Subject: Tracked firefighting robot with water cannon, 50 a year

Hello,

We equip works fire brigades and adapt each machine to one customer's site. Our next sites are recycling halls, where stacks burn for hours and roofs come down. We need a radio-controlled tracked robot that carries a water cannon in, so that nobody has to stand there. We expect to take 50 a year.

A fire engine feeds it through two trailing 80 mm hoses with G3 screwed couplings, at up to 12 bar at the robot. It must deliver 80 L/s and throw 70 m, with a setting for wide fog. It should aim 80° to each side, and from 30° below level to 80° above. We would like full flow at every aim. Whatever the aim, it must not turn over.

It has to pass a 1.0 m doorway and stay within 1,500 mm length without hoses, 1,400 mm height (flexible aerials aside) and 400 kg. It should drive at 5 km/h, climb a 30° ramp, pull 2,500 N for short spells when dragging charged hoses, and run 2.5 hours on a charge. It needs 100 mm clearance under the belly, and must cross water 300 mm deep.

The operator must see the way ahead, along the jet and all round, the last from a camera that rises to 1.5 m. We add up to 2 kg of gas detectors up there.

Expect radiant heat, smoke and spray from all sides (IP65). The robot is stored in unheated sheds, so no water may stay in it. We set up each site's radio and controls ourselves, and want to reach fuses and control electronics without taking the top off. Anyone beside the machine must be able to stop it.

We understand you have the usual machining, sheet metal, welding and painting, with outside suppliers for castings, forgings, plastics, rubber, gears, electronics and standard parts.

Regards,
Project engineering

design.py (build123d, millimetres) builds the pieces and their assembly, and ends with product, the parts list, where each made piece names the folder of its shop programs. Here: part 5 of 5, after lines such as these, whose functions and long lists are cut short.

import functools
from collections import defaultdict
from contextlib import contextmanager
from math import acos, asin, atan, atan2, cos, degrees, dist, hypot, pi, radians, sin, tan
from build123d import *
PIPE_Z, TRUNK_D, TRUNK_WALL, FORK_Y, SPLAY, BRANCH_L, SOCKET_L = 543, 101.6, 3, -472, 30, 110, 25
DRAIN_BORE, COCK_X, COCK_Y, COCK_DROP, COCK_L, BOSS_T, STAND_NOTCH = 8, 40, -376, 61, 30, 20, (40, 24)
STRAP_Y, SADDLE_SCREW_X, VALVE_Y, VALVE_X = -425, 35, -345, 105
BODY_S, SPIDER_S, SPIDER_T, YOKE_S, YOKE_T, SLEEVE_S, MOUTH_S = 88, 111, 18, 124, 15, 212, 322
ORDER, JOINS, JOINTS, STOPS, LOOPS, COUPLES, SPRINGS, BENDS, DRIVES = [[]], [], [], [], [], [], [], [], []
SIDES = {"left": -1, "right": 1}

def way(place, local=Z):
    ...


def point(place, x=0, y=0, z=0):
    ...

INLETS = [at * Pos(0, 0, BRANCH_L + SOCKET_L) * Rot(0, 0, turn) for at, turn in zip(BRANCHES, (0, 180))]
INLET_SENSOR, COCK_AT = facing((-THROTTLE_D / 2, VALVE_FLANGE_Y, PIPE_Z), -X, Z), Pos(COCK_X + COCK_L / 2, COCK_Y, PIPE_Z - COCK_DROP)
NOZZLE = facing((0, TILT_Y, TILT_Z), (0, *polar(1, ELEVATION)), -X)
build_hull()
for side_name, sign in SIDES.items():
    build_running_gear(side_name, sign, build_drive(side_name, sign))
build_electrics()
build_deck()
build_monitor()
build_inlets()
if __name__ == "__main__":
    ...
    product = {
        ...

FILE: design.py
        "spec": {"grams": 350000, "volts": 48, "watts": 1300, "run_hours": 2.5, "ip": 65,  # the watts are the mean when driving; the IP number is an estimate
                 "loads": [{"in": "Trunk-1", "bar": 12}, {"in": "Loop tube-1", "bar": 12}, {"in": "Nozzle body-1", "bar": 12},
                           # Recoil of the full jet: 80 L/s, at 12 bar in the inlets and 7.6 at the nozzle, allowed from 42 degrees up. The engine's pump sets the pressure,
                           # and the remote shows the most that aim and slope allow: 3.7 bar and 44 L/s for a level jet. The aim sinks no lower than the pressure allows.
                           # The throttle is open or shut, never between. It rests shut and opens only on a steady inlet pressure under that limit, so lines are charged against it.
                           # At 70 % of what tips the robot, or if a signal is lost, either of two channels shuts it: inlet sensor to actuator, or gauge and inclinometer to controller.
                           # It turns 45 degrees in 0.5 s, which leaves a third of the full recoil, and the rest slowly, against water hammer.
                           {"on": "Nozzle body-1", "newtons": 3200, "way": -way(NOZZLE), "at": point(NOZZLE, z=MOUTH_S)},
                           *[{"joint": f"{side} sprocket", "newton_metres": 168} for side in SIDES]],
                 "flows": [*[{"of": "water", "bar": 12, "in": point(at, z=20), "out": point(NOZZLE, 34.5, 0, MOUTH_S + 6),
                              "open": {"throttle": 0}, "shut": {"throttle": 90}, "bore": 10} for at in INLETS],  # the ring gap's width
                           {"of": "water", "bar": 12, "in": (VALVE_X - 30, VALVE_Y, PIPE_Z), "out": (VALVE_X + 34, VALVE_Y, PIPE_Z),
                            "open": {"spray valve": 0}, "shut": {"spray valve": 90}, "bore": 3},
                           {"of": "water", "bar": 12, "in": (0, COCK_Y, PIPE_Z - TRUNK_D / 2), "out": point(COCK_AT, COCK_L / 2 - 2),
                            "open": {"drain cock": 90}, "shut": {"drain cock": 0}, "bore": 6}]},
        "order": ORDER[0],
        "show": [{"move": {"left sprocket": 360, "right sprocket": 360}, "seconds": 1.5},
                 {"move": {"mast lift": 400, "camera pan": 90, "camera tilt": 20}, "seconds": 1.5},
                 {"move": {"monitor pan": 50, "monitor tilt": 30, "pattern": 30}, "seconds": 1.5},
                 {"move": {"monitor pan": -50, "monitor tilt": -35, "pattern": 0, "throttle": 90}, "seconds": 2}],
    }
